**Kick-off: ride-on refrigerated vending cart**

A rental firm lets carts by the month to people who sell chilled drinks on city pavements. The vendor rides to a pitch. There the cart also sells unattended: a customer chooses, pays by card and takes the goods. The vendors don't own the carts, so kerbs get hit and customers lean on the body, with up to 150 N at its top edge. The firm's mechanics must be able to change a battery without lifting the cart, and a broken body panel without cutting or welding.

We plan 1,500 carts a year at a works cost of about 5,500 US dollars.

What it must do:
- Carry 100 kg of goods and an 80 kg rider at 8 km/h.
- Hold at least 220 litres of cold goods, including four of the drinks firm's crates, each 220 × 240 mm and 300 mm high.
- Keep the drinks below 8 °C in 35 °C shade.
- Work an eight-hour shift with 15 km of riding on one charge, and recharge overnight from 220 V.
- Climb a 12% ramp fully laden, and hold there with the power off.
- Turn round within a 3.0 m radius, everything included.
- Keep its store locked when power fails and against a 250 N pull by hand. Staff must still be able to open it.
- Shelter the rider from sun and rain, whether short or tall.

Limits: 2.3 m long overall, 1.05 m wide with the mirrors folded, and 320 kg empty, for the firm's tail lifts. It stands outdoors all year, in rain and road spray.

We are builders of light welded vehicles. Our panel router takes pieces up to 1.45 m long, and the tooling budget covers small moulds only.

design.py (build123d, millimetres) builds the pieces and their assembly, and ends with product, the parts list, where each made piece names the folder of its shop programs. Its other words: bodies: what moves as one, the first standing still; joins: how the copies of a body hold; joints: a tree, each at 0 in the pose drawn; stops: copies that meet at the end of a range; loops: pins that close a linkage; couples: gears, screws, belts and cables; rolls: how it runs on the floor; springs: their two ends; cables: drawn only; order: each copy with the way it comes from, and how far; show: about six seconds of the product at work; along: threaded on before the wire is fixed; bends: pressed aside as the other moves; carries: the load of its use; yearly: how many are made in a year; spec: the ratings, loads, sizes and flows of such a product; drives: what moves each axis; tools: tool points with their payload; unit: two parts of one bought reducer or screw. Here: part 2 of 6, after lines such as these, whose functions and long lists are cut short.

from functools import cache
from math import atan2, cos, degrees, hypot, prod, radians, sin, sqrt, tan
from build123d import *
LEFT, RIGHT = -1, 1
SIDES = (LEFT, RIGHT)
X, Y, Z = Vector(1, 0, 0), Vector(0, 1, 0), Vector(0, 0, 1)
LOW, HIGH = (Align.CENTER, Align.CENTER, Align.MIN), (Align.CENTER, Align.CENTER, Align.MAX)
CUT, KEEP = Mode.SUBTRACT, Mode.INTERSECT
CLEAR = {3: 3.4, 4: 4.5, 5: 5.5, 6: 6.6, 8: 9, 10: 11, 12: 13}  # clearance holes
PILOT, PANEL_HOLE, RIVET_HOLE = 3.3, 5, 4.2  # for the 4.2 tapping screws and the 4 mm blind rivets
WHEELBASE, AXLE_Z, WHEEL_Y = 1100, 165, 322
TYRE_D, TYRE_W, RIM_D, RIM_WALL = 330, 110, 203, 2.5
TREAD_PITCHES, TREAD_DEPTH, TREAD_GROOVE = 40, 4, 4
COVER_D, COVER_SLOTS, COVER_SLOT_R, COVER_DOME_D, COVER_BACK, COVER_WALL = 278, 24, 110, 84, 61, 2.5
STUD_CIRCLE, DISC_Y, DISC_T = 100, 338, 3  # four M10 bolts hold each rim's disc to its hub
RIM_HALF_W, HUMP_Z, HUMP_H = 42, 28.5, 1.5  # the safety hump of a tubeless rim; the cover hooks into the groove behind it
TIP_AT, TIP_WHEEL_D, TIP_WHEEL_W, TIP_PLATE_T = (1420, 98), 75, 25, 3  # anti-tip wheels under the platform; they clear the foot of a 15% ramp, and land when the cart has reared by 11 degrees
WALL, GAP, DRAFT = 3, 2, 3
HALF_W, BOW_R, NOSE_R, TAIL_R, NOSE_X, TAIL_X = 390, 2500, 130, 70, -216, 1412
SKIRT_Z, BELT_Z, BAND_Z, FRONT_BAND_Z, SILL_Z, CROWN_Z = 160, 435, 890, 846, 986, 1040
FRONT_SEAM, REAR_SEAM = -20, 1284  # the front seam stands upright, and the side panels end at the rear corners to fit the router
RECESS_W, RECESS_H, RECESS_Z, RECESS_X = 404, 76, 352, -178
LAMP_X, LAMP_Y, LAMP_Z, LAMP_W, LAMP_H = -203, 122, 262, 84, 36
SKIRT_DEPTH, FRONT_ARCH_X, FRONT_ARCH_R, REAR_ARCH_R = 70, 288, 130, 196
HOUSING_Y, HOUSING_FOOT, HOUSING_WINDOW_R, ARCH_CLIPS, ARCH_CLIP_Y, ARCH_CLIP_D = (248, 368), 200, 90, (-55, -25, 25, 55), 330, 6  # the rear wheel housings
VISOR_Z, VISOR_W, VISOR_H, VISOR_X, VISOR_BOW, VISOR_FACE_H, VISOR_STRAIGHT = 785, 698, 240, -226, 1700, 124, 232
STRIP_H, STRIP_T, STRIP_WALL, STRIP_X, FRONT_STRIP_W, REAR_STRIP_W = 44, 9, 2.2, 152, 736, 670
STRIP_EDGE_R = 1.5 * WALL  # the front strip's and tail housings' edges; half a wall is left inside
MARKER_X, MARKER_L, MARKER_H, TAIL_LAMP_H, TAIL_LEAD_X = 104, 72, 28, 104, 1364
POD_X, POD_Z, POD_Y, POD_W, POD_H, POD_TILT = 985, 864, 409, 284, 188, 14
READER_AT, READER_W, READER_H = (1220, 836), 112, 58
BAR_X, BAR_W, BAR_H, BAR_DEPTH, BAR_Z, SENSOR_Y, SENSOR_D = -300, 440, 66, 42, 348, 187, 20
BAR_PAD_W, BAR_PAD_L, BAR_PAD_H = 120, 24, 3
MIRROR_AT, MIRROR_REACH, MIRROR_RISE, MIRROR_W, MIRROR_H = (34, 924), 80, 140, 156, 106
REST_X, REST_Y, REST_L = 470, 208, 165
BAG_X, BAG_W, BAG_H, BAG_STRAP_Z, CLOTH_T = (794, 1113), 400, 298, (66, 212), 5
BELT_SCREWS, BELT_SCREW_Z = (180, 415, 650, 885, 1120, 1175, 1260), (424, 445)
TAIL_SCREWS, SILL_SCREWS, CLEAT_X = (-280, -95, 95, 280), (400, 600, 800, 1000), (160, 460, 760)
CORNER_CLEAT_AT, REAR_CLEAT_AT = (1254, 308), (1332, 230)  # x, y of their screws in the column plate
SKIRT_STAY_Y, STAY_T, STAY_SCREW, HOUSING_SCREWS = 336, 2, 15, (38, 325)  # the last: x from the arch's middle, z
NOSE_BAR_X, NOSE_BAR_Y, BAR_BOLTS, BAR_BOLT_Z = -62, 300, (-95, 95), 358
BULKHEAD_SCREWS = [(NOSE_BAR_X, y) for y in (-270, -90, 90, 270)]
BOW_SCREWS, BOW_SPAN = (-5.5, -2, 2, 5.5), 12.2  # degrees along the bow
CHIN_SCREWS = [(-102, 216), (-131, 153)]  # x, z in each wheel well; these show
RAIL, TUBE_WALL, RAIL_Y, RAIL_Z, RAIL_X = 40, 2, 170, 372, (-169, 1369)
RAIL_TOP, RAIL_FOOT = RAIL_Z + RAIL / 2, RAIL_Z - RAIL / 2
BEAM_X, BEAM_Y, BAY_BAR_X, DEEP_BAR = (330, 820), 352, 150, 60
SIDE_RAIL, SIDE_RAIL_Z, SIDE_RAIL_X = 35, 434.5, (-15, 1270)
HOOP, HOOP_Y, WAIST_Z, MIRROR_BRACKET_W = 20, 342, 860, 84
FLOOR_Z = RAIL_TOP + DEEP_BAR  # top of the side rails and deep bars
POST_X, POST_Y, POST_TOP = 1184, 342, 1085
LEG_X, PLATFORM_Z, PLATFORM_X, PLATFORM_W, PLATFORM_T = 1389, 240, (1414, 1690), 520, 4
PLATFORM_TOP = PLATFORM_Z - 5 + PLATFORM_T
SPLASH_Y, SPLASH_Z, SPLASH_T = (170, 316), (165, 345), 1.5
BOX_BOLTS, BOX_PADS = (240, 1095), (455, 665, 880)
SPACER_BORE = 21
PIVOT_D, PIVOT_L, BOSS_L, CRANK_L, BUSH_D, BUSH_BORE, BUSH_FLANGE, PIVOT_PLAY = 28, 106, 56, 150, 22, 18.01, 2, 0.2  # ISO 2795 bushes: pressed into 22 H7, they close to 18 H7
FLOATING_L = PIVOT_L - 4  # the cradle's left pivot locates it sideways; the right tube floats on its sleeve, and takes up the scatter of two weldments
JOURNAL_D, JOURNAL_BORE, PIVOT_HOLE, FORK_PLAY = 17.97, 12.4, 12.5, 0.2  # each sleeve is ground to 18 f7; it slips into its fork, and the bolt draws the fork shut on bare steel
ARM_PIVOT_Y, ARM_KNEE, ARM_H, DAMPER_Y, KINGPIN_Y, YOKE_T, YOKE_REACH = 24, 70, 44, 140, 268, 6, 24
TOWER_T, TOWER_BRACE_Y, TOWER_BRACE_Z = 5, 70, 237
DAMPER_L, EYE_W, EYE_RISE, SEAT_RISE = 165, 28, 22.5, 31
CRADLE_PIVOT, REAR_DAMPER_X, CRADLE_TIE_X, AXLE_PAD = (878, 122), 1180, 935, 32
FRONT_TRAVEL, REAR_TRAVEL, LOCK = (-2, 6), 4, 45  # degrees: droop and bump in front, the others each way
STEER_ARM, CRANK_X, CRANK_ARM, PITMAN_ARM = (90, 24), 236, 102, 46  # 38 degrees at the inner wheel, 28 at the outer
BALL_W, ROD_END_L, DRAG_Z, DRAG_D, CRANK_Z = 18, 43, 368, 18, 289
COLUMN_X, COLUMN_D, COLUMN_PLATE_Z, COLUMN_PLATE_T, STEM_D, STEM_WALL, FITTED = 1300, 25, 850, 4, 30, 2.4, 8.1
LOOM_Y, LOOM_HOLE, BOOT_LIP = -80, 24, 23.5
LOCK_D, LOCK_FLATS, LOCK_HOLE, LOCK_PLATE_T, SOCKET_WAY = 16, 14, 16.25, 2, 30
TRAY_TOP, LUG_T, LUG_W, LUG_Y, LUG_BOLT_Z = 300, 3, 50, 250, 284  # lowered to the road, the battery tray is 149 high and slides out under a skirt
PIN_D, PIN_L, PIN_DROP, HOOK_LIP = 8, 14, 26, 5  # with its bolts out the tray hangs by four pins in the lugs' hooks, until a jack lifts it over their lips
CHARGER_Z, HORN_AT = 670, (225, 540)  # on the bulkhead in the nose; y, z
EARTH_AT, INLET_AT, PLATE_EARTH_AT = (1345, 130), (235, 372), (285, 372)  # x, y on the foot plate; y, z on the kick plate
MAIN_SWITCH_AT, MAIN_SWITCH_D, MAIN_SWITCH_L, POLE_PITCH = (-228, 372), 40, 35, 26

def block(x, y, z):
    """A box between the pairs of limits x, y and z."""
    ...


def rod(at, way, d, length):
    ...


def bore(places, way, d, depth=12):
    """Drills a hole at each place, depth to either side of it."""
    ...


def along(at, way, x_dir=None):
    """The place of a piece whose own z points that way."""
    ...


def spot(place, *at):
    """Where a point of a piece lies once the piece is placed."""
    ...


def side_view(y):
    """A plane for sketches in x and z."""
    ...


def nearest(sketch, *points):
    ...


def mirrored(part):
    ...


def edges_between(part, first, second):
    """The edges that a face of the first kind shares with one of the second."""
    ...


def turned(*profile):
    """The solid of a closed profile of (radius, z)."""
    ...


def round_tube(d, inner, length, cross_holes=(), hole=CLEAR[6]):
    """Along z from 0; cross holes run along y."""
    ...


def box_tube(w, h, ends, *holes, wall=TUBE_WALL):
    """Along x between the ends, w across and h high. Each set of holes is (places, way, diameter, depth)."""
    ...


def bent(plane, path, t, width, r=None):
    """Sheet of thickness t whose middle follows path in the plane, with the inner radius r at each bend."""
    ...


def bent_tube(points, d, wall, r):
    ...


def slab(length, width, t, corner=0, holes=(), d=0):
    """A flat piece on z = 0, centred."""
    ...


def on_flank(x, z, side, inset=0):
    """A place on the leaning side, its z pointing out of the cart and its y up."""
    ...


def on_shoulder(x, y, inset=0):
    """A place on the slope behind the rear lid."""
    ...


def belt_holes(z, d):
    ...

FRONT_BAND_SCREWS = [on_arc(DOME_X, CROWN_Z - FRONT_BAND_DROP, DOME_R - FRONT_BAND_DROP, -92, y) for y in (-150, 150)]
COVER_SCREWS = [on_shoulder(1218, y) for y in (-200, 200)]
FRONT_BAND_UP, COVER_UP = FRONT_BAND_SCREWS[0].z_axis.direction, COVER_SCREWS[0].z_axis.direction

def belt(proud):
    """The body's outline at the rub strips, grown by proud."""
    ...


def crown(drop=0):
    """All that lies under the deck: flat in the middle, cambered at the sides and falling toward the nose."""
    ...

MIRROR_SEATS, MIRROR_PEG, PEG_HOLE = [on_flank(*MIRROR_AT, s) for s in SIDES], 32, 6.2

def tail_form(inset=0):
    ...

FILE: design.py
@cache
def bezel_form(inset=0):
    """The rounded front end of a side strip; it frames the marker lamp."""
    with BuildPart() as form:
        with BuildSketch() as outline:
            Rectangle(2 * (STRIP_X - MARKER_X - 0.5 - inset), STRIP_H - 2 * inset)
            fillet(outline.vertices().group_by(Axis.X)[0], 19 - inset)
            fillet(outline.vertices().group_by(Axis.X)[-1], 3.5 - inset)
        extrude(amount=STRIP_T - inset, taper=2)
        fillet(form.faces().sort_by(Axis.Z)[-1].edges(), 3 - inset)
    return form.part


@cache
def make_marker_bezel():
    with BuildPart() as bezel:
        add(bezel_form())
        add([bezel_form(STRIP_WALL), slab(MARKER_L + 0.4, MARKER_H + 0.4, 12, 11)], mode=CUT)
    return bezel.part


@cache
def make_marker_lamp():
    with BuildPart() as lamp:
        add(slab(MARKER_L, MARKER_H, 13, 11))
        fillet(lamp.faces().sort_by(Axis.Z)[-1].edges(), 3.5)
    return lamp.part


@cache
def tail_housing_form(inset=0):
    """Grows out of the side strip and wraps round the left rear corner."""
    low, high, x0 = STRIP_H / 2 - inset, TAIL_LAMP_H / 2 - inset, REAR_SEAM + 1 + inset
    with BuildPart() as form:
        with BuildSketch(side_view(-REAR_STRIP_W / 2 - 2)) as view:
            with Locations((0, BELT_Z)):
                Polygon((x0, -low), (1316, -low), (1366, -high), (1440, -high), (1440, high), (1366, high), (1316, low), (x0, low), align=None)
            fillet(nearest(view, *[(x, BELT_Z + s * z) for x, z in ((1316, low), (1366, high)) for s in SIDES]), 25)
            fillet(view.vertices().group_by(Axis.X)[0], 7.5 - inset)
        extrude(amount=70, taper=2)
        add(belt(STRIP_T + 2 - inset), mode=KEEP)
        fillet(edges_between(form.part, lambda f: f.normal_at().Y < -0.5, lambda f: abs(f.normal_at().Y) < 0.1), STRIP_EDGE_R - inset)
    return form.part


@cache
def make_tail_housing():
    with BuildPart() as housing:
        add(tail_housing_form())
        add([tail_housing_form(WALL), belt(0.18), rod((TAIL_LEAD_X, 0, BELT_Z), -Y, 26, 450)], mode=CUT)
    return housing.part


@cache
def make_tail_lamp():
    corner = Plane((TAIL_X - TAIL_R, TAIL_R - HALF_W, BELT_Z), x_dir=Z, z_dir=(cos(radians(68)), -sin(radians(68)), 0))
    with BuildPart() as lamp:
        with BuildSketch(corner):
            SlotOverall(64, 44)
        extrude(amount=100)
        add(belt(STRIP_T + 9), mode=KEEP)
        add(belt(STRIP_T + 2), mode=CUT)
    return lamp.part


@cache
def make_head_lamp():
    """Six LEDs behind domed lenses."""
    with BuildPart() as lamp:
        with BuildSketch():
            SlotOverall(LAMP_W, LAMP_H)
        extrude(amount=-40)
        with GridLocations(22, 15, 3, 2):
            Cone(7, 3.5, 3, align=LOW)
    return lamp.part


@cache
def bar_cover_form(inset=0):
    with BuildPart() as form:
        with BuildSketch():
            RectangleRounded(BAR_W - 2 * inset, BAR_H - 2 * inset, 28 - inset)
        extrude(amount=BAR_DEPTH - inset, taper=2)
        fillet(form.faces().sort_by(Axis.Z)[-1].edges(), 8 - inset)
        with BuildSketch(), Locations((0, 10 - BAR_H / 2 - BAR_PAD_H)):  # the pad on its top
            RectangleRounded(BAR_PAD_W - 2 * inset, 20 - 2 * inset, 5 - inset)
        extrude(amount=BAR_PAD_L - inset, taper=2)
    return form.part


@cache
def make_bar_cover():
    with BuildPart() as cover:
        add(bar_cover_form())
        add(bar_cover_form(WALL), mode=CUT)
        bore([(s * SENSOR_Y, 0, BAR_DEPTH) for s in SIDES], Z, SENSOR_D + 0.4)
    return cover.part


BAR_SHELF_Z, BAR_SCREWS = BAR_Z - 20, [(-238, y) for y in (-60, 60)]


@cache
def make_bar_beam():
    x = BAR_X + WALL + 1.5
    with BuildPart() as beam:
        add(bent(side_view(0), [(x, BAR_Z + 15), (x, BAR_SHELF_Z - 1.5), (-222, BAR_SHELF_Z - 1.5)], 3, 220))
        with BuildSketch(Plane.YZ.offset(x - 1.5)):
            with Locations((0, BAR_Z)):
                SlotOverall(2 * SENSOR_Y + 30, 30)
        extrude(amount=3)
        bore([(x, s * SENSOR_Y, BAR_Z) for s in SIDES], X, SENSOR_D + 0.4)
        bore([(x, y, BAR_SHELF_Z) for x, y in BAR_SCREWS], Z, CLEAR[6])
    return beam.part


@cache
def make_bar_bracket():
    with BuildPart() as bracket:
        add(bent(side_view(0), [(RECESS_X + 1.5, RECESS_Z + 20), (RECESS_X + 1.5, BAR_SHELF_Z + 1.5), (-254, BAR_SHELF_Z + 1.5)], 3, 220))
        bore([(RECESS_X, y, BAR_BOLT_Z) for y in BAR_BOLTS], X, CLEAR[6])
        bore([(x, y, BAR_SHELF_Z) for x, y in BAR_SCREWS], Z, CLEAR[6])
    return bracket.part


@cache
def make_sensor_ring():
    return turned((13, 0), (15, 0), (15, 2), (12, 5), (9, 5), (9, 1.5), (13, 1.5))


@cache
def make_sensor():
    return turned((0, -30), (SENSOR_D / 2, -30), (SENSOR_D / 2, 0), (13, 0), (13, 1.5), (9, 1.5), (9, 3), (0, 3))


@cache
def make_sensor_nut():
    return nut(SENSOR_D, 24, 5)


@cache
def rest_form(inset=0):
    """A raised pad with a long tail, on the front lid."""
    with BuildPart() as form:
        with BuildSketch() as outline:
            with Locations((34, 0)):
                SlotOverall(68 - 2 * inset, 42 - 2 * inset)
            with Locations((REST_L / 2 + 20, 0)):
                SlotOverall(REST_L - 40 - 2 * inset, 20 - 2 * inset)
            fillet([v for v in outline.vertices() if 55 < v.X < 75 and abs(v.Y) > 1], 20 + inset)
        extrude(amount=13 - inset, taper=8)
        fillet(form.faces().sort_by(Axis.Z)[-1].edges(), 5 - inset)
    return form.part


@cache
def make_lid_rest():
    with BuildPart() as rest:
        add(rest_form())
        add(rest_form(2.5), mode=CUT)
    return rest.part


COVER_FACE = [(COVER_D / 2, 0), (138.7, 5.5), (133, 7.5), (121, 7.5), (118, 5), (103, 5), (100, 7), (COVER_DOME_D / 2, 9)]  # radius, height
COVER_TOP, COVER_FILLET = 17, COVER_WALL / 2
COVER_RIDGES, COVER_VALLEYS = (1, 2, 3, 6), (4, 5)  # the corners of COVER_FACE, as seen from outside


@cache
def cover_form(inset=0):
    """The wheel cover's face as a solid, from its back plane outward."""
    face = [(r - inset * (k < 2) + inset * 0.4 * (k in (3, 4)) - inset * 0.3 * (k in (5, 6)), z - inset * (k > 0) * (0.6 if k == 1 else 1)) for k, (r, z) in enumerate(COVER_FACE)]
    with BuildPart() as form:
        with BuildSketch(Plane.XZ) as section:
            with BuildLine():
                Polyline((0, COVER_TOP - inset), (0, 0), *face)
                TangentArc((0, COVER_TOP - inset), face[-1], tangent=(1, 0))
            make_face()
            fillet(nearest(section, *[face[k] for k in COVER_RIDGES]), COVER_FILLET + COVER_WALL - inset)
            fillet(nearest(section, *[face[k] for k in COVER_VALLEYS]), COVER_FILLET + inset)
        revolve(axis=Axis.Z)
    return form.part


SLOT, HOOKS, HOOK_W, HOOK_RIB = (10, 19), 4, 24, 1.5
RIM_BORE_R = RIM_D / 2 - RIM_WALL
HOOK_SEAT, BARB_Z, BARB = RIM_HALF_W - COVER_BACK, HUMP_Z + 1.7 - COVER_BACK, 0.7


def cover_hooks():
    """Their ribs stand on the rim's flange, and their barbs snap into the groove behind its hump."""
    r, root, tip = RIM_BORE_R, 5.5, BARB_Z - 4.5
    outside = [(r - 0.9, tip), (r + BARB, BARB_Z - 0.6), (r + BARB, BARB_Z), (r - 0.1, BARB_Z + BARB + 0.1), (r - 0.1, HOOK_SEAT), (r + 0.8, HOOK_SEAT), (r + 1.05, root)]
    with BuildPart() as hook:
        add(turned((r - 2.1, root), (r - 1.7, tip), *outside))
        with BuildSketch(Plane.XY.offset(root)), Locations((r, 0)):
            Rectangle(12, HOOK_W)
        extrude(amount=tip - root, taper=0.6, mode=KEEP)
        with BuildSketch(Plane.XY.offset(root - 1)), Locations([(r + 2, s * (HOOK_W / 2 - 3)) for s in SIDES]):
            Rectangle(6, HOOK_RIB + 0.4)
        extrude(amount=HOOK_SEAT - root + 1, taper=0.6)
    return [hook.part.rotate(Axis.Z, k * 360 / HOOKS) for k in range(HOOKS)]


@cache
def make_wheel_cover():
    with BuildPart() as cover:
        add(cover_form())
        add(cover_form(COVER_WALL), mode=CUT)
        with BuildSketch(), PolarLocations(COVER_SLOT_R, COVER_SLOTS):
            RectangleRounded(*SLOT, 2)
        extrude(amount=COVER_TOP, mode=CUT)
        add(cover_hooks())
    return cover.part


@cache
def make_tyre():
    """Tubeless, with five rows of blocks."""
    r, half, bead = TYRE_D / 2, TYRE_W / 2, RIM_D / 2
    outer = [(bead, 39.5), (bead + 12, 39.5), (bead + 15, half - 5), (bead + 34, half), (r - 6, half - 2), (r, 18)]
    inner = [(bead, 32), (bead + 16, 33), (bead + 34, half - 7), (r - 15, half - 12), (r - 10, 16)]
    with BuildPart() as tyre:
        with BuildSketch(Plane.XZ) as section:
            Polygon(*[(a, -b) for a, b in outer], *outer[::-1], *inner, *[(a, -b) for a, b in inner[::-1]], align=None)
            fillet(nearest(section, *[(r - 6, s * (half - 2)) for s in SIDES]), 13)
            with Locations([(r, z) for z in (-30, -10, 10, 30)]):
                Rectangle(2 * TREAD_DEPTH + 3, TREAD_GROOVE, mode=CUT)
        revolve(axis=Axis.Z)
        rows = [((r - 9, r + 1), (-half - 1, -30), 0), ((r - 5, r + 1), (-30, -10), 1), ((r - 5, r + 1), (-10, 10), 0), ((r - 5, r + 1), (10, 30), 1), ((r - 9, r + 1), (30, half + 1), 0)]
        add([block(depth, (-2.2, 2.2), (a + 0.5, b - 0.5)).rotate(Axis.Z, (k + shift / 2) * 360 / TREAD_PITCHES) for depth, (a, b), shift in rows for k in range(TREAD_PITCHES)], mode=CUT)
    return tyre.part


STUDS = [(STUD_CIRCLE / 2 * cos(radians(a)), STUD_CIRCLE / 2 * sin(radians(a))) for a in range(0, 360, 90)]


@cache
def make_rim():
    r, inner, z, w = RIM_D / 2, RIM_BORE_R, DISC_Y - WHEEL_Y, RIM_HALF_W
    hump = lambda radius, foot: [(radius, HUMP_Z - foot), (radius + HUMP_H, HUMP_Z - foot + HUMP_H), (radius + HUMP_H, HUMP_Z + foot - HUMP_H), (radius, HUMP_Z + foot)]
    half = [*hump(inner, 2.5), (inner, w), (r + 11, w), (r + 11, w - RIM_WALL), (r, w - RIM_WALL), *hump(r, 3.3)[::-1]]
    with BuildPart() as rim:
        add(turned((30, z + DISC_T), (inner, z + DISC_T), *half, *[(u, -v) for u, v in half[::-1]], (inner, z), (30, z)))
        bore([(x, y, z) for x, y in STUDS], Z, CLEAR[10])
    return rim.part


MIRROR_STUD, MIRROR_BALL = 20, Vector(0, MIRROR_RISE, 62)  # from the seat, whose y is up


@cache
def make_mirror_arm():
    with BuildPart() as arm:
        for z, w, h, lift in ((0.2, 96, 30, 0), (30, 60, 24, 5), (MIRROR_REACH + 14, 28, 20, 14)):
            with BuildSketch(Plane.XY.offset(z)):
                with Locations((0, lift)):
                    RectangleRounded(w, h, 8)
        loft()
        add([rod((0, 0, -MIRROR_STUD), Z, 8, MIRROR_STUD + 2), rod((0, 0, MIRROR_REACH), Y, 16, 58), rod((0, -13, MIRROR_REACH), Y, 8, 14)])
        add([rod((s * MIRROR_PEG, 0, -6), Z, 6, 8) for s in SIDES])
        add(bent_tube([(0, 40, MIRROR_REACH), (0, 62, MIRROR_REACH), (0, 110, MIRROR_BALL.Z), MIRROR_BALL - Y * 6], 9, 3, 20))
        with Locations(MIRROR_BALL):
            Sphere(9, rotation=(90, 0, 0))
    return arm.part


@cache
def make_mirror_head():
    """Its socket lies at the origin, its glass toward +x, its outer end toward +z."""
    middle = MIRROR_W / 2 - 12
    with BuildPart() as head:
        for x, w, h, y, z in ((12, 48, 36, 2, 10), (24, MIRROR_W - 50, MIRROR_H - 30, 14, middle - 20), (36, MIRROR_W - 8, MIRROR_H - 6, 22, middle - 3), (48, MIRROR_W, MIRROR_H, 22, middle)):
            with BuildSketch(Plane((x, y, z), x_dir=Z, z_dir=X)):
                RectangleRounded(w, h, h / 4)
        loft()
        add(rod((5, 0, 0), X, 24, 12))
        Sphere(9.05, rotation=(0, 0, 180), mode=CUT)
        add(make_mirror_glass(), mode=CUT)
    return head.part


@cache
def make_mirror_glass():
    with BuildPart() as glass:
        with BuildSketch(Plane((46, 22, MIRROR_W / 2 - 12), x_dir=Z, z_dir=X)):
            RectangleRounded(MIRROR_W - 18, MIRROR_H - 18, 16)
        extrude(amount=2)
    return glass.part


@cache
def make_touchscreen():
    """A 10 inch panel behind a black glass that covers the bulge; its socket reaches through the side."""
    with BuildPart() as screen:
        add(slab(POD_W - 12, POD_H - 12, 5, 22))
        chamfer(screen.faces().sort_by(Axis.Z)[-1].edges(), 1.5)
        add(slab(222, 138, 1, 2).moved(Pos(0, 0, 4.4)), mode=CUT)
        add(block((-22, 22), (-37, -25), (-12, 0)))
    return screen.part


@cache
def make_card_reader():
    with BuildPart() as reader:
        with BuildSketch(Plane.XY.offset(0.1)):
            RectangleRounded(READER_W, READER_H, 10)
        extrude(amount=13, taper=12)
        fillet(reader.faces().sort_by(Axis.Z)[-1].edges(), 3)
        add(block((-31, 31), (-7, 9), (-20, 1)))
        add(block((-28, 28), (2, 5), (-18, 20)), mode=CUT)  # for an ID-1 card, 85.6 x 54 x 0.76
    return reader.part


HOOD_CAM, LID_CAM, CAM_T = (26, 60), (108, 45), 3  # depth and reach: under the front band's edge, and under the strike below the mullion


def lock_barrel(depth):
    with BuildPart() as barrel:
        add(turned((5.05, 0.1 - depth), (LOCK_D / 2, 0.1 - depth), (LOCK_D / 2, 0), (12, 0), (12, 2), (8, 7), (5.05, 7)))
        add(rod((0, 0, -8), Z, 13, 6) & block((-1, 8), (-1, 8), (-8, -2)), mode=CUT)
        add([block((-9, 9), (s * LOCK_FLATS / 2, s * 9), (-depth, 0)) for s in SIDES], mode=CUT)
    return barrel.part


def lock_plug(depth):
    """Its lug stops it after a quarter turn; the cam sits on its square end."""
    with BuildPart() as plug:
        add([rod((0, 0, -depth), Z, 10, depth + 7), block((0, 6.2), (-1, 1), (-7.9, -2.1)), block((-3, 3), (-3, 3), (0.1 - depth - CAM_T, -depth))])
        add([block((-4, 4), (-1, 1), (0, 8)), rod((0, 0, -depth - CAM_T), Z, 4, 10)], mode=CUT)
    return plug.part


def lock_cam(depth, reach):
    """Its bevelled edges draw the lid down."""
    with BuildPart() as cam:
        with BuildSketch(Plane.XY.offset(-depth)):
            with Locations(((9 - reach) / 2, 0)):
                RectangleRounded(reach + 9, 18, 4)
            Rectangle(6.1, 6.1, mode=CUT)
        extrude(amount=-CAM_T)
        chamfer(cam.faces().sort_by(Axis.Z)[-1].outer_wire().edges(), 2)
    return cam.part


@cache
def make_hood_lock():
    return lock_barrel(HOOD_CAM[0])


@cache
def make_hood_lock_plug():
    return lock_plug(HOOD_CAM[0])


@cache
def make_hood_cam():
    return lock_cam(*HOOD_CAM)


@cache
def make_lid_lock():
    return lock_barrel(LID_CAM[0])


@cache
def make_lid_lock_plug():
    return lock_plug(LID_CAM[0])


@cache
def make_lid_cam():
    return lock_cam(*LID_CAM)


@cache
def make_hatch_nut():
    with BuildPart() as part:
        add([round_tube(16, 4, 1), nut(4, 7, 6)])
    return part.part


@cache
def make_lock_nut():
    return nut(LOCK_D, 20, 4)


@cache
def make_lock_plate():
    """Bonded under the skin; its double-D hole keeps the barrel from turning."""
    with BuildPart() as plate:
        add(slab(26, 40, LOCK_PLATE_T, 3))
        with BuildSketch():
            Circle(LOCK_HOLE / 2)
            Rectangle(LOCK_HOLE + 1, LOCK_FLATS + 0.25, mode=KEEP)
        extrude(amount=LOCK_PLATE_T, mode=CUT)
    return plate.part


@cache
def make_cloth():
    with BuildPart() as cloth:
        with BuildSketch(Plane.XY.offset(950)) as outline:
            Polygon((BAG_X[0] - 8, 212), (BAG_X[0] - 8, -212), (835, -220), (870, -318), (985, -306), (1060, -330), (BAG_X[1], -300), (BAG_X[1], 212), align=None)
            fillet(outline.vertices(), 14)
        extrude(amount=120, dir=Z)
        add(crown(-CLOTH_T), mode=KEEP)
        add(crown(), mode=CUT)
    return cloth.part


def bag_form(grow=0):
    with BuildPart() as form:
        add(slab(BAG_X[1] - BAG_X[0] + 2 * grow, BAG_W + 2 * grow, BAG_H - 26, 26 + grow))
    return form.part


@cache
def make_bag():
    length = BAG_X[1] - BAG_X[0]
    with BuildPart() as bag:
        add(bag_form())
        add(slab(length + 6, BAG_W + 6, 26, 29).moved(Pos(0, 0, BAG_H - 26)))
        fillet(bag.faces().sort_by(Axis.Z)[-1].edges(), 12)
        add(slab(length - 30, BAG_W - 30, BAG_H - 30, 14).moved(Pos(0, 0, 15)), mode=CUT)
    return bag.part


@cache
def make_bag_straps():
    """Zips, upright webbing and handles."""
    top = BAG_H - 26
    with BuildPart() as straps:
        add(block((-200, 200), (-250, 250), (top - 12, top)))
        for s in SIDES:
            add([block((-200, 200), (s * 84, s * 120), (0, top)), block((s * 60, s * 94), (-250, 250), (0, top)), block((-200, -140), (s * (BAG_W / 2 - 13), s * (BAG_W / 2 - 7)), (0, top))])
        add([block((-200, 200), (-110, 110), (z - 16, z + 16)) for z in BAG_STRAP_Z] + [block((-80, 80), (-250, 250), (136, 168))])
        add(bag_form(2.5), mode=KEEP)
        add(bag_form(), mode=CUT)
    return straps.part


@cache
def make_bag_buckle():
    with BuildPart() as buckle:
        add(slab(26, 42, 3, 5))
        add(slab(20, 36, 3, 2), mode=CUT)
    return buckle.part


# ---------------------------------------------------------------- Frame: welded square tube and plate

VENT = 4  # lets the air out of a tube that is welded shut
CRUSH_D, CRUSH_WALL = {6: 10, 8: 12}, 1.5  # sleeves, welded in where a bolt clamps a tube
CRUSH_HOLE = {size: d + 0.25 for size, d in CRUSH_D.items()}
BELT_RAIL_Y = HALF_W - WALL - SIDE_RAIL / 2
TRAY_BOLTS = [along((x + way * RAIL / 2, s * LUG_Y, LUG_BOLT_Z), X * -way, Z) for x, way in zip(BEAM_X, (1, -1)) for s in SIDES]
COOLING_SCREWS = (-300, -100, 100, 300)
ELECTRICS_SCREWS = (500, 810)
SOCKET_BOLTS, COLLAR_Z = (1043, 1072), 998
PLATFORM_BOLTS = (1460, 1640)
DISPLAY_Z, FRONT_PLATE_Z = 926, (344, SIDE_RAIL_Z - SIDE_RAIL / 2)


def pivot_span(length):
    """The sleeve in a pivot tube of that length."""
    return length + 2 * (BUSH_FLANGE + PIVOT_PLAY)


def fork_gap(length):
    """Between the plates that hold that sleeve."""
    return pivot_span(length) + FORK_PLAY


@cache
def make_main_rail():
    """Its walls are thicker than the other tubes', for the rider over a kerb."""
    return box_tube(RAIL, RAIL, RAIL_X, ([(x, 0, 0) for x in BOX_BOLTS], Z, CRUSH_HOLE[6], RAIL), wall=3)


@cache
def make_beam():
    return box_tube(RAIL, RAIL, (-BEAM_Y, BEAM_Y))


@cache
def make_deep_bar():
    return box_tube(RAIL, DEEP_BAR, (-BEAM_Y, BEAM_Y), ([(y, 0, DEEP_BAR / 2) for y in COOLING_SCREWS], Z, PILOT, 5))


@cache
def make_cross_tube():
    return box_tube(RAIL, RAIL, (RAIL / 2 - RAIL_Y, RAIL_Y - RAIL / 2), ([(0, 0, -RAIL / 2)], Z, VENT, 5))


@cache
def make_nose_bar():
    return box_tube(RAIL, RAIL, (-NOSE_BAR_Y, NOSE_BAR_Y), ([(y, 0, RAIL / 2) for _, y in BULKHEAD_SCREWS], Z, PILOT, 5))


@cache
def make_nose_bow():
    """Rolled to the inside of nose and apron."""
    axis = Axis((NOSE_X + BOW_R, 0, 0), Z)
    with BuildSketch(side_view(0)) as section:
        with Locations((NOSE_X + WALL + 0.1 + SIDE_RAIL / 2, SIDE_RAIL_Z)):
            RectangleRounded(SIDE_RAIL, SIDE_RAIL, 1.5 * TUBE_WALL)
            RectangleRounded(SIDE_RAIL - 2 * TUBE_WALL, SIDE_RAIL - 2 * TUBE_WALL, 0.5 * TUBE_WALL, mode=CUT)
    with BuildPart() as bow:
        revolve(section.sketch.face().rotate(axis, -BOW_SPAN / 2), axis, BOW_SPAN)
        add([hole for z in BELT_SCREW_Z for hole in belt_holes(z, PILOT)], mode=CUT)
    return bow.part


@cache
def make_side_rail():
    return box_tube(SIDE_RAIL, SIDE_RAIL, SIDE_RAIL_X, ([(x, -SIDE_RAIL / 2, z - SIDE_RAIL_Z) for x in BELT_SCREWS for z in BELT_SCREW_Z], Y, PILOT, 5), ([(MARKER_X, 0, z - SIDE_RAIL_Z) for z in BELT_SCREW_Z], Y, PANEL_HOLE, SIDE_RAIL))


@cache
def make_tail_bar():
    return box_tube(SIDE_RAIL, SIDE_RAIL, (-315, 315), ([(y, -SIDE_RAIL / 2, BELT_SCREW_Z[1] - SIDE_RAIL_Z) for y in TAIL_SCREWS], Y, PILOT, 5))


@cache
def make_upright():
    return box_tube(HOOP, HOOP, (RAIL_FOOT, SILL_Z - WALL - HOOP), ([(DISPLAY_Z, -HOOP / 2, 0)], Y, PILOT, 5))


@cache
def make_top_rail():
    return box_tube(HOOP, HOOP, (BEAM_X[0] - 20, 1050), ([(x, 0, HOOP / 2) for x in SILL_SCREWS], Z, PILOT, 5))


@cache
def make_waist_rail():
    return box_tube(HOOP, HOOP, (MIRROR_AT[0] - MIRROR_BRACKET_W / 2, POST_X - RAIL / 2), ([(x, 0, HOOP / 2) for x in CLEAT_X], Z, PILOT, 5))


@cache
def make_post():
    """Upright along its own x; its own z faces the rear."""
    return box_tube(RAIL, RAIL, (FLOOR_Z, POST_TOP), ([(z, 0, 0) for z in (*SOCKET_BOLTS, COLLAR_Z)], Y, CLEAR[6], RAIL), ([(z, 0, RAIL / 2) for z in ELECTRICS_SCREWS], Z, PILOT, 5))


KICK_SCREWS = (275, 385)


@cache
def make_leg():
    return box_tube(RAIL, RAIL, (PLATFORM_Z - 5, SIDE_RAIL_Z - SIDE_RAIL / 2), ([(z, 0, RAIL / 2) for z in KICK_SCREWS], Z, PILOT, 5))


@cache
def make_bearer():
    return box_tube(RAIL, RAIL, (LEG_X - RAIL / 2, PLATFORM_X[1] - 20), ([(x, 0, 0) for x in PLATFORM_BOLTS], Z, CRUSH_HOLE[6], RAIL))


def crush_sleeve(size):
    return round_tube(CRUSH_D[size], CRUSH_D[size] - 2 * CRUSH_WALL, RAIL)


@cache
def make_small_sleeve():
    return crush_sleeve(6)


@cache
def make_large_sleeve():
    return crush_sleeve(8)


@cache
def make_square_plug():
    inside = RAIL - 2 * TUBE_WALL + 0.08
    with BuildPart() as plug:
        add([slab(RAIL, RAIL, 3, 3), slab(inside, inside, 12, 1).moved(Pos(0, 0, -12))])
        add(slab(30, 30, 12, 1).moved(Pos(0, 0, -12)), mode=CUT)
    return plug.part


def lead_bush(hole, inner, length):
    """Rubber; its flange stands on z = 0."""
    r = hole / 2 + 0.04
    return turned((inner / 2, -length), (r, -length), (r, 0), (r + 2.5, 0), (r + 2.5, 1.5), (inner / 2, 1.5))


@cache
def make_front_plate():
    """Closes the rails and carries the bow; the sensor bar is screwed to it through the apron's opening."""
    return slab(2 * RAIL_Y + 70, FRONT_PLATE_Z[1] - FRONT_PLATE_Z[0], RAIL_X[0] - RECESS_X - WALL, 4, [(y, BAR_BOLT_Z - sum(FRONT_PLATE_Z) / 2) for y in BAR_BOLTS], 6)


@cache
def make_chin_stay():
    with BuildPart() as stay:
        with BuildSketch() as outline:
            Polygon((-150, RAIL_FOOT), (-150, 215), (-136, 144), (-118, 144), (-90, 205), (-80, RAIL_FOOT), align=None)
            fillet(outline.vertices().group_by(Axis.Y)[0], 7)
            with Locations(CHIN_SCREWS):
                Circle(PILOT / 2, mode=CUT)
        extrude(amount=2)
    return stay.part


@cache
def make_tower():
    """Hangs between the rails and carries the front arms' pivots."""
    half, top, foot = RAIL_Y - RAIL / 2, RAIL_TOP - 4, TIE_Z - 25
    side = [(ARM_PIVOT_Y + 28, foot), (half - 30, RAIL_FOOT), (half, RAIL_FOOT), (half, top)]
    with BuildPart() as tower:
        with BuildSketch() as outline:
            Polygon(*side, *[(-y, z) for y, z in side[::-1]], align=None)
            fillet(outline.vertices().group_by(Axis.Y)[0], 20)
            with Locations((0, 325)):
                RectangleRounded(80, 50, 15, mode=CUT)
            with Locations([(s * ARM_PIVOT_Y, TIE_Z) for s in SIDES]):
                Circle(PIVOT_HOLE / 2, mode=CUT)
        extrude(amount=TOWER_T)
    return tower.part


@cache
def make_tower_brace():
    """Closes the towers into a box under the cross tube; its walls take the wheels' fore-and-aft loads edgewise."""
    with BuildPart() as brace:
        add(bent(Plane.YZ, [(-TOWER_BRACE_Y, RAIL_FOOT), (-TOWER_BRACE_Y, TOWER_BRACE_Z + 1.5), (TOWER_BRACE_Y, TOWER_BRACE_Z + 1.5), (TOWER_BRACE_Y, RAIL_FOOT)], 3, fork_gap(PIVOT_L)))
    return brace.part


def fork(inner, t, reach, width, hole, r=None, round_end=0):
    """A U with its back on z = 0, its legs up and a hole through them along x, reach above the back."""
    x, tip = (inner + t) / 2, reach + (round_end or width / 2)
    with BuildPart() as part:
        add(bent(side_view(0), [(-x, tip), (-x, t / 2), (x, t / 2), (x, tip)], t, width, r))
        fillet(part.edges().filter_by(Axis.X).group_by(Axis.Z)[-1], min(width / 2, tip - reach) - 2)
        bore([(0, 0, reach)], X, hole, inner)
    return part.part


@cache
def make_clevis():
    return fork(EYE_W + 0.4, 3, EYE_RISE, 36, CLEAR[10], round_end=15)


@cache
def make_hanger():
    """A channel behind the rear beam; the cradle swings in it."""
    half, x = (fork_gap(PIVOT_L) + 4) / 2, BEAM_X[1] + RAIL / 2 + 2
    with BuildPart() as hanger:
        add(bent(Plane.XY.offset((RAIL_FOOT + CRADLE_PIVOT[1] - 22) / 2), [(x + 58, -half), (x, -half), (x, half), (x + 58, half)], 4, RAIL_FOOT - CRADLE_PIVOT[1] + 22))
        bore([(CRADLE_PIVOT[0], 0, CRADLE_PIVOT[1])], Y, PIVOT_HOLE, 70)
    return hanger.part


@cache
def make_crank_fork():
    return fork(fork_gap(CRANK_L), 5, BEAM_X[0] - RAIL / 2 - CRANK_X, 80, PIVOT_HOLE, 8, 20)


CRANK_POST_Z = 212


@cache
def make_crank_post():
    """Under the front beam; it backs the fork."""
    return box_tube(RAIL, RAIL, (CRANK_POST_Z, RAIL_FOOT - RAIL))


ASSIST_BOLTS = [(COLUMN_X + x, y) for x, y in ((-42, -64), (-42, 64), (42, -64), (42, 64))]


@cache
def make_foot_plate():
    with BuildPart() as plate:
        add(slab(116, 2 * RAIL_Y + 20, 6, 6, [(x - COLUMN_X, y) for x, y in ASSIST_BOLTS], CLEAR[8]))
        Hole(17)
        bore([(EARTH_AT[0] - COLUMN_X, EARTH_AT[1], 0)], Z, CLEAR[6])
    return plate.part

@cache
def make_column_plate():
    """Ties the posts; carries the column's upper bearing, the rear cover, and the top corners of side and rear panels."""
    z = COLUMN_PLATE_Z - COLUMN_PLATE_T / 2
    flange = [spot(on_shoulder(u, 0, WALL + COLUMN_PLATE_T / 2), 0, 0, 0) for u in (POST_X, 1240)]
    with BuildPart() as plate:
        add(bent(side_view(0), [(1345, z), (flange[0].X, z), *[(p.X, p.Z) for p in flange]], COLUMN_PLATE_T, 2 * POST_Y - RAIL))
        bore([(COLUMN_X, 0, z)], Z, 34)
        bore([(COLUMN_X, s * 37.5, z) for s in SIDES], Z, CLEAR[8])
        bore([(COLUMN_X, LOOM_Y, z)], Z, LOOM_HOLE)
        bore([p.position for p in COVER_SCREWS], COVER_UP, 4)
        bore([(x, s * y, z) for x, y in (CORNER_CLEAT_AT, REAR_CLEAT_AT) for s in SIDES], Z, 4)
    return plate.part


@cache
def make_platform():
    """Of aluminium, since it hangs behind the rear axle."""
    (x0, x1), z, r = PLATFORM_X, PLATFORM_TOP - PLATFORM_T / 2, 5
    with BuildPart() as platform:
        add(bent(Plane.YZ.offset((x0 + x1 - 6) / 2), [(-PLATFORM_W / 2, z - 30), (-PLATFORM_W / 2, z), (PLATFORM_W / 2, z), (PLATFORM_W / 2, z - 30)], PLATFORM_T, x1 - x0 - 8, r))
        add(bent(side_view(0), [(x0 + 20, z), (x1 + 3, z), (x1 + 3, z - 30)], PLATFORM_T, PLATFORM_W - 20, r))
        bore([(x, s * RAIL_Y, z) for x in PLATFORM_BOLTS for s in SIDES], Z, CLEAR[6])
    return platform.part


@cache
def make_mat():
    """Ribbed rubber with the rider switch in it."""
    with BuildPart() as mat:
        add(slab(PLATFORM_X[1] - PLATFORM_X[0] - 30, PLATFORM_W - 30, 5, 12, [(x - sum(PLATFORM_X) / 2, s * RAIL_Y) for x in PLATFORM_BOLTS for s in SIDES], 14))
        add([block((x - 2, x + 2), (-150, 150), (4, 6)) for x in range(-100, 101, 20)], mode=CUT)
    return mat.part


@cache
def make_kick_plate():
    middle = (BELT_Z + PLATFORM_Z) / 2
    with BuildPart() as plate:
        add(slab(2 * (HALF_W - SKIRT_DEPTH) - 6, BELT_Z - PLATFORM_Z - 6, 1.5, 4, [(s * RAIL_Y, z - middle) for s in SIDES for z in KICK_SCREWS], PANEL_HOLE))
        bore([(INLET_AT[0], INLET_AT[1] - middle, 0)], Z, 24.3)
        bore([(PLATE_EARTH_AT[0], PLATE_EARTH_AT[1] - middle, 0)], Z, CLEAR[6])
        with BuildSketch(), Locations((MAIN_SWITCH_AT[0], MAIN_SWITCH_AT[1] - middle)):
            add(keyed(MAIN_SWITCH_D, 0.15))
        extrude(amount=1.5, mode=CUT)
    return plate.part


def side_cleat(wall_z, seat_z, screw_y, width, hole):
    """Its wall is bonded inside the left panel; the slot in its foot lets the panel grow."""
    a, b = (spot(on_flank(0, z, LEFT, WALL + 1.05), 0, 0, 0) for z in (wall_z, seat_z + 1))
    with BuildPart() as cleat:
        add(bent(Plane.YZ, [(a.Y, a.Z), (b.Y, seat_z + 1), (8 - screw_y, seat_z + 1)], 2, width))
        with BuildSketch(Plane.XY.offset(seat_z)), Locations((0, -screw_y)):
            SlotOverall(hole + 4, hole)
        extrude(amount=2, mode=CUT)
    return cleat.part


@cache
def make_cleat():
    """Screwed down on the waist rail."""
    return side_cleat(WAIST_Z - 17, WAIST_Z + HOOP / 2, BEAM_Y + HOOP / 2, 60, PANEL_HOLE)


@cache
def make_corner_cleat():
    """Screwed down on the column plate."""
    return side_cleat(COLUMN_PLATE_Z + 31, COLUMN_PLATE_Z, CORNER_CLEAT_AT[1], 52, CLEAR[4])


@cache
def make_rear_cleat():
    """Bonded inside the rear panel's top and screwed down on the column plate; it takes the push of the rider's knees."""
    z = COLUMN_PLATE_Z + 1
    a, b = (max(p.X for p, _ in tail_form(WALL).find_intersection_points(Axis((0, 0, h), X))) - 1.05 for h in (z + 30, z + 4))
    with BuildPart() as cleat:
        add(bent(side_view(0), [(a, z + 30), (b + (b - a) * 4 / 26, z), (REAR_CLEAT_AT[0] - 12, z)], 2, 120))
        bore([(REAR_CLEAT_AT[0], 0, z)], Z, CLEAR[4])
    return cleat.part


@cache
def make_mirror_bracket():
    """Stands on the waist rail behind the band, and takes the mirror's stud and pegs."""
    seat, z = on_flank(0, MIRROR_AT[1], LEFT) * Pos(0, 0, -WALL - 1.8), WAIST_Z + HOOP / 2 + 1.5
    knee, tip = (spot(seat, 0, up, 0) for up in (-16, 14))
    with BuildPart() as bracket:
        add(bent(Plane.YZ, [(-BEAM_Y - 3, z), (knee.Y, z), (knee.Y, knee.Z), (tip.Y, tip.Z)], 3, MIRROR_BRACKET_W))
        bore([seat.position], seat.z_axis.direction, CLEAR[8], 4)
        bore([spot(seat, s * MIRROR_PEG, 0, 0) for s in SIDES], seat.z_axis.direction, CLEAR[6], 4)
    return bracket.part


@cache
def make_skirt_stay():
    """Hangs from a beam; the skirt's lower return is screwed to its foot."""
    with BuildPart() as stay:
        add(bent(side_view(0), [(STAY_T / 2, RAIL_FOOT - SKIRT_Z - 7), (STAY_T / 2, STAY_T / 2), (STAY_SCREW + 11, STAY_T / 2)], STAY_T, 28))
        bore([(STAY_SCREW, 0, 0)], Z, PILOT)
    return stay.part


@cache
def make_housing_stay():
    y, z = HOUSING_Y[0] - STAY_T / 2, RAIL_FOOT + 6
    with BuildPart() as stay:
        add(bent(Plane.YZ, [(RAIL_Y + RAIL / 2, z), (y, z), (y, HOUSING_SCREWS[1] - 14)], STAY_T, 2 * HOUSING_SCREWS[0] + 30))
        bore([(s * HOUSING_SCREWS[0], y, HOUSING_SCREWS[1]) for s in SIDES], Y, PILOT)
    return stay.part


BAY_FLOOR_T, BAY_FLOOR_TOP, BOWDEN_AT = 1.5, SIDE_RAIL_Z - SIDE_RAIL / 2, (1335, 215)


@cache
def make_bay_floor():
    """Closes the electrics bay behind a rear wheel."""
    front, leg, rear, side = POST_X + RAIL / 2, LEG_X - RAIL / 2 - 1, TAIL_X - 6, HALF_W - 10
    with BuildPart() as floor:
        with BuildSketch() as outline:
            Polygon((front, RAIL_Y), (leg, RAIL_Y), (leg, RAIL_Y + RAIL / 2 + 1), (rear, RAIL_Y + RAIL / 2 + 1), (rear, side), (front, side), align=None)
            fillet(nearest(outline, (rear, side)), TAIL_R - 4)
            with Locations(BOWDEN_AT):
                Circle(LOOM_HOLE / 2, mode=CUT)
        extrude(amount=BAY_FLOOR_T / 2, both=True)
    return floor.part


@cache
def make_tray_lug():
    """Hangs from a beam, its x upward; its bolt lies at the origin, and below that a hook opens toward the cart's left."""
    slot = PIN_D + 0.4
    seat = (slot - PIN_D) / 2 - PIN_DROP
    with BuildPart() as lug:
        with BuildSketch():
            with Locations((-PIN_DROP - 18, 0)):
                RectangleRounded(RAIL_FOOT - LUG_BOLT_Z + PIN_DROP + 14, LUG_W, 6, align=(Align.MIN, Align.CENTER))
            Circle(CLEAR[8] / 2, mode=CUT)
            with Locations((seat + HOOK_LIP / 2, 0)):
                SlotCenterToCenter(HOOK_LIP, slot, mode=CUT)
            with Locations((seat + HOOK_LIP, -LUG_W / 2)):
                Rectangle(slot, LUG_W, mode=CUT)
        extrude(amount=LUG_T / 2, both=True)
    return lug.part


@cache
def make_tray_pin():
    return round_tube(PIN_D, 0, PIN_L)


@cache
def make_splash_plate():
    """The back wall of a front wheel well; a socket reaches the battery tray's bolt through it."""
    with BuildPart() as plate:
        with BuildSketch():
            with Locations((sum(SPLASH_Z) / 2, sum(SPLASH_Y) / 2)):
                RectangleRounded(SPLASH_Z[1] - SPLASH_Z[0], SPLASH_Y[1] - SPLASH_Y[0], 10)
            with Locations((LUG_BOLT_Z, LUG_Y)):
                Circle(13, mode=CUT)
        extrude(amount=SPLASH_T / 2, both=True)
    return plate.part


@cache
def make_tip_plate():
    """One on each side of a bearer; the anti-tip wheel's bolt lies at the origin."""
    top = PLATFORM_Z - 10 - TIP_AT[1]
    with BuildPart() as plate:
        with BuildSketch() as outline:
            Polygon((-12, -15), (12, -15), (35, top), (-35, top), align=None)
            fillet(outline.vertices().group_by(Axis.Y)[0], 10)
            Circle(CLEAR[8] / 2, mode=CUT)
        extrude(amount=TIP_PLATE_T)
    return plate.part


@cache
def make_tip_wheel():
    r, half, hub = TIP_WHEEL_D / 2, TIP_WHEEL_W / 2, RAIL / 2 - 0.5
    side = [(6.1, hub), (11, hub), (11, 4), (r - 11, 4), (r - 11, half), (r - 4, half), (r, half - 4)]
    return turned(*side, *[(u, -z) for u, z in side[::-1]])


@cache
def make_tip_wheel_tube():
    with BuildPart() as tube:
        Cylinder(6, RAIL - FORK_PLAY)
        Hole(4.1)
    return tube.part


BULKHEAD_X, EYE_Y = -112, 170
EYE_BACK, EYE, CAMERA_D = BULKHEAD_X + 2.75, (188, 80, 48), 36
EYE_SCREWS = [(y + s * (width / 2 + 8), VISOR_Z) for y, width in ((-EYE_Y, EYE[0]), (EYE_Y, EYE[0]), (0, CAMERA_D)) for s in SIDES]


@cache
def make_bulkhead():
    """Stands in the nose: holds the front band from below, the horn, and eyes, camera and charger, which come out to the rear under the hood."""
    foot, seat = RAIL_TOP + RAIL + 0.75, FRONT_BAND_SCREWS[0] * Pos(0, -FRONT_BAND_SCREWS[0].position.Y, -WALL - 0.95)
    a, b = spot(seat, 0, 0, 0), spot(seat, 14, 0, 0)
    top = a.Z - (a.X - BULKHEAD_X) * (b.Z - a.Z) / (b.X - a.X)
    with BuildPart() as bulkhead:
        add(bent(side_view(0), [(-45, foot), (BULKHEAD_X, foot), (BULKHEAD_X, top), (b.X, b.Z)], 1.5, 600))
        with BuildSketch(Plane.YZ.offset(BULKHEAD_X - 5)):
            with Locations((0, 535)):
                RectangleRounded(320, 120, 30)
            for s in SIDES:
                Polygon((s * 200, 880), (s * 310, 830), (s * 310, 1000), (s * 200, 1000), align=None)
            with Locations([(s * EYE_Y, VISOR_Z) for s in SIDES]):
                RectangleRounded(EYE[0] + 2, EYE[1] + 2, 6)
            with Locations((0, VISOR_Z)):
                Circle(CAMERA_D / 2 + 0.5)
            with Locations(*EYE_SCREWS, *[(y, CHARGER_Z) for y, _ in unit_screws(CHARGER[0])], *[(HORN_AT[0] + y, HORN_AT[1]) for y, _ in unit_screws(HORN[0])]):
                Circle(PILOT / 2)
        extrude(amount=90, dir=X, mode=CUT)
        for s in SIDES:  # flanges stiffen it for the charger
            add(bent(Plane.XY.offset(640), [(BULKHEAD_X, s * 290), (BULKHEAD_X, s * 305), (BULKHEAD_X + 22, s * 305)], 1.5, 370))
        bore([(x, y, foot) for x, y in BULKHEAD_SCREWS], Z, PANEL_HOLE)
        bore([p.position for p in FRONT_BAND_SCREWS], FRONT_BAND_UP, PILOT)
    return bulkhead.part


# ---------------------------------------------------------------- Suspension, steering and drive


def pivot_tube(length):
    """Reamed through, once it is welded in, for a flanged bush at each end."""
    a, seat, r = length / 2, BUSH_D / 2, PIVOT_D / 2
    half = [(seat, a - 0.5), (seat + 0.5, a), (r, a)]
    return turned(*half, *[(u, -z) for u, z in half[::-1]])


@cache
def make_pivot_tube():
    return pivot_tube(PIVOT_L)


@cache
def make_floating_tube():
    return pivot_tube(FLOATING_L)


@cache
def make_kingpin_boss():
    return pivot_tube(BOSS_L)


@cache
def make_crank_tube():
    return pivot_tube(CRANK_L)


def sleeve(length):
    """Clamped by the pivot bolt; the bushes turn on it."""
    with BuildPart() as part:
        Cylinder(JOURNAL_D / 2, pivot_span(length))
        chamfer(part.edges().filter_by(GeomType.CIRCLE), 0.5)
        Hole(JOURNAL_BORE / 2)
    return part.part


@cache
def make_pivot_sleeve():
    return sleeve(PIVOT_L)


@cache
def make_kingpin():
    return sleeve(BOSS_L)


@cache
def make_crank_sleeve():
    return sleeve(CRANK_L)


@cache
def make_bush():
    return turned((BUSH_BORE / 2, -15), (BUSH_D / 2 - 0.5, -15), (BUSH_D / 2 + 0.025, -14), (BUSH_D / 2 + 0.025, 0), (13.5, 0), (13.5, BUSH_FLANGE), (BUSH_BORE / 2, BUSH_FLANGE))


YOKE_TOP = fork_gap(BOSS_L) / 2 + YOKE_T
ARM_DROP = YOKE_TOP + BALL_W / 2
TIE_Z = AXLE_Z + ARM_DROP  # the arms swing about the tie rods' inner balls, so that the wheels do not steer as they rise
ARM_L, ARM_SLANT = KINGPIN_Y - ARM_PIVOT_Y, atan2(ARM_DROP, ARM_KNEE)
ARM_EYE = Vector(DAMPER_Y - ARM_PIVOT_Y, RAIL_FOOT - EYE_RISE - DAMPER_L - TIE_Z)


def arm_line(above, start, end):
    """Along a front arm, that far above its middle: down from the pivot to the knee, then level."""
    first = Vector(start, above).rotate(Axis.Z, -degrees(ARM_SLANT))
    return [(first.X, first.Y), (ARM_KNEE + above * tan(ARM_SLANT / 2), above - ARM_DROP), (end, above - ARM_DROP)]


@cache
def make_cheek():
    """Two of them join pivot tube and kingpin boss into a front arm, and hold the damper's eye."""
    with BuildPart() as cheek:
        with BuildSketch():
            Circle(ARM_H / 2)
            Polygon(*arm_line(-ARM_H / 2, 0, ARM_L + 4), *arm_line(ARM_H / 2, 0, ARM_L + 4)[::-1], align=None)
            Circle(PIVOT_D / 2 + 0.1, mode=CUT)
            with Locations(ARM_EYE):
                Circle(CLEAR[10] / 2, mode=CUT)
        extrude(amount=4)
    return cheek.part


@cache
def make_arm_web():
    """Ties the cheeks' lower edges into a channel."""
    with BuildPart() as web:
        add(bent(Plane.XY, arm_line(2 - ARM_H / 2, PIVOT_D / 2 + 2, ARM_L - PIVOT_D / 2 - 2), 4, PIVOT_D))
    return web.part


@cache
def make_right_yoke():
    """Turns on the kingpin at the origin; its upper leg is the steering arm."""
    z, web, ball = YOKE_TOP - YOKE_T / 2, YOKE_REACH + YOKE_T / 2, (STEER_ARM[0], -STEER_ARM[1])
    with BuildPart() as yoke:
        add(bent(Plane.YZ, [(-20, -z), (web, -z), (web, z), (-20, z)], YOKE_T, 50, 8))
        fillet(yoke.edges().filter_by(Axis.Z).group_by(Axis.Y)[0].group_by(Axis.Z)[0], 18)
        with BuildSketch(Plane.XY.offset(YOKE_TOP - YOKE_T)) as arm:
            Polygon((0, -20), (ball[0] + 13, ball[1] - 17), (ball[0] + 13, ball[1] + 11), (25, 10), (0, 10), align=None)
            fillet(arm.vertices().group_by(Axis.X)[-1], 11)
        extrude(amount=YOKE_T)
        bore([(0, 0, 0)], Z, PIVOT_HOLE, 50)
        bore([(*ball, z)], Z, CLEAR[10])
        bore([(0, web, 0)], Y, 20.2)
    return yoke.part


@cache
def make_left_yoke():
    return mirrored(make_right_yoke())


STUB_Y = KINGPIN_Y + YOKE_REACH + YOKE_T
STUB_PROFILE = [(9.5, -YOKE_T), (10, 0.5 - YOKE_T), (10, 0), (13, 0), (13, 6), (10, 6), (10, 56.5), (9.5, 57), (6.5, 57), (6.5, 61), (8, 61), (8, 82.5), (6.5, 84)]  # for two 6004 bearings and an M16 nut
HUB_BORE, HUB_SEAT, HUB_NECK, HUB_D, HUB_SPIGOT = 36, (41.98, 12), 54, 124, 59.6
HUB_L, HUB_FLANGE = 52, (DISC_Y - STUB_Y - 6 - 12, DISC_Y - STUB_Y - 6)


@cache
def make_stub_axle():
    return turned((0, -YOKE_T), *STUB_PROFILE, (0, 84))


@cache
def make_hub():
    (a, b), (seat, depth), neck, spigot = HUB_FLANGE, (HUB_SEAT[0] / 2, HUB_SEAT[1]), HUB_NECK / 2, HUB_SPIGOT / 2
    inside = [(seat + 0.5, 0), (seat, 0.5), (seat, depth), (HUB_BORE / 2, depth)]
    outside = [(neck, 0), (neck, a), (HUB_D / 2, a), (HUB_D / 2, b), (spigot, b), (spigot, HUB_L - 1), (spigot - 1, HUB_L)]
    with BuildPart() as hub:
        add(turned(*inside[::-1], *outside, *[(r, HUB_L - z) for r, z in inside]))
        bore([(x, y, b) for x, y in STUDS], Z, 10, 15)
    return hub.part


@cache
def make_hub_spacer():
    return round_tube(25, SPACER_BORE, HUB_L - 24)


@cache
def make_bearing_inner():
    return round_tube(27, 20, 12)


@cache
def make_bearing_outer():
    return round_tube(42, 27.2, 12)


def eye():
    with BuildPart() as part:
        add(rod((-EYE_W / 2 + 0.1, 0, 0), X, 24, EYE_W - 0.2))
        add(turned((0, 6), (8, 6), (8, SEAT_RISE - 4), (25, SEAT_RISE - 4), (25, SEAT_RISE), (0, SEAT_RISE)))
        bore([(0, 0, 0)], X, 10.2, 20)
    return part.part


# A front spring gives 26 N/mm at the wheel: the full box and a hard stop take 26 of the 31 mm of bump, the last 11 on rubber
FRONT_STROKE = [abs((ARM_EYE + Y * DAMPER_L - ARM_EYE.rotate(Axis.Z, angle)).length - DAMPER_L) for angle in FRONT_TRAVEL]
REAR_STROKE = (REAR_DAMPER_X - CRADLE_PIVOT[0]) * sin(radians(REAR_TRAVEL))
SPRING_L, PISTON_Z = DAMPER_L - 2 * SEAT_RISE, 70
FRONT_SPRING, REAR_SPRING = (9, 50), (7, 48)  # wire, outside


def damper_body(droop, bump):
    with BuildPart() as body:
        add(eye())
        add(rod((0, 0, SEAT_RISE), Z, 28, PISTON_Z + droop + 12 - SEAT_RISE))
        add([rod((0, 0, PISTON_Z - bump - 4), Z, 22, droop + bump + 8), rod((0, 0, PISTON_Z), Z, 10.2, 60)], mode=CUT)
    return body.part


@cache
def make_front_damper():
    return damper_body(*FRONT_STROKE)


@cache
def make_rear_damper():
    return damper_body(REAR_STROKE, REAR_STROKE)


@cache
def make_damper_rod():
    with BuildPart() as part:
        add(eye())
        add([rod((0, 0, SEAT_RISE), Z, 10, DAMPER_L - PISTON_Z - SEAT_RISE), rod((0, 0, DAMPER_L - PISTON_Z - 4), Z, 21.8, 8)])
    return part.part


@cache
def make_bump_stop():
    return round_tube(26, 10, 40)


@cache
def make_front_spring():
    return round_tube(FRONT_SPRING[1], FRONT_SPRING[1] - 2 * FRONT_SPRING[0], SPRING_L)


@cache
def make_rear_spring():
    return round_tube(REAR_SPRING[1], REAR_SPRING[1] - 2 * REAR_SPRING[0], SPRING_L)


@cache
def make_cradle_arm():
    return box_tube(RAIL, RAIL, (CRADLE_PIVOT[0] - 22, REAR_DAMPER_X + 25), ([(CRADLE_PIVOT[0], 0, 0)], Y, PIVOT_D + 0.25, RAIL), ([(WHEELBASE + s * AXLE_PAD, 0, 0) for s in SIDES], Z, CRUSH_HOLE[8], RAIL))


DRAG_SLANT = atan2(CRANK_ARM + PITMAN_ARM, sqrt((COLUMN_X - CRANK_X) ** 2 - (CRANK_ARM + PITMAN_ARM) ** 2))  # both arms stand square to the link
ACROSS_DRAG = Vector(-sin(DRAG_SLANT), cos(DRAG_SLANT))
DRAG_ENDS = (Vector(COLUMN_X, 0, DRAG_Z) + ACROSS_DRAG * PITMAN_ARM, Vector(CRANK_X, 0, DRAG_Z) - ACROSS_DRAG * CRANK_ARM)
TIE_ENDS = [(Vector(STEER_ARM[0], s * (KINGPIN_Y - STEER_ARM[1]), TIE_Z), Vector(STEER_ARM[0], s * ARM_PIVOT_Y, TIE_Z)) for s in SIDES]
LINK_ENDS = [*TIE_ENDS, DRAG_ENDS]
ROD_SHORT = ROD_END_L - 15  # each rod is screwed 15 into its rod end
DRAG_L = round((DRAG_ENDS[1] - DRAG_ENDS[0]).length) - 2 * (ROD_END_L + 22)


def lever(length, hub, tip, holes):
    with BuildSketch() as outline:
        Polygon((-18, -hub), (length + 14, -tip), (length + 14, tip), (-18, hub), align=None)
        Circle(hub + 1)
        fillet(outline.vertices().group_by(Axis.X)[-1], 10)
        with Locations(*[(length, y) for y in holes]):
            Circle(CLEAR[10] / 2, mode=CUT)
    return outline.sketch


def crank_lever(length, tip, holes):
    with BuildPart() as part:
        extrude(lever(length, 26, tip, holes), amount=6)
        Hole(PIVOT_D / 2 + 0.1)
    return part.part


@cache
def make_tie_lever():
    return crank_lever(CRANK_X - STEER_ARM[0], ARM_PIVOT_Y + 14, (-ARM_PIVOT_Y, ARM_PIVOT_Y))


@cache
def make_drag_lever():
    return crank_lever(CRANK_ARM, 14, (0,))
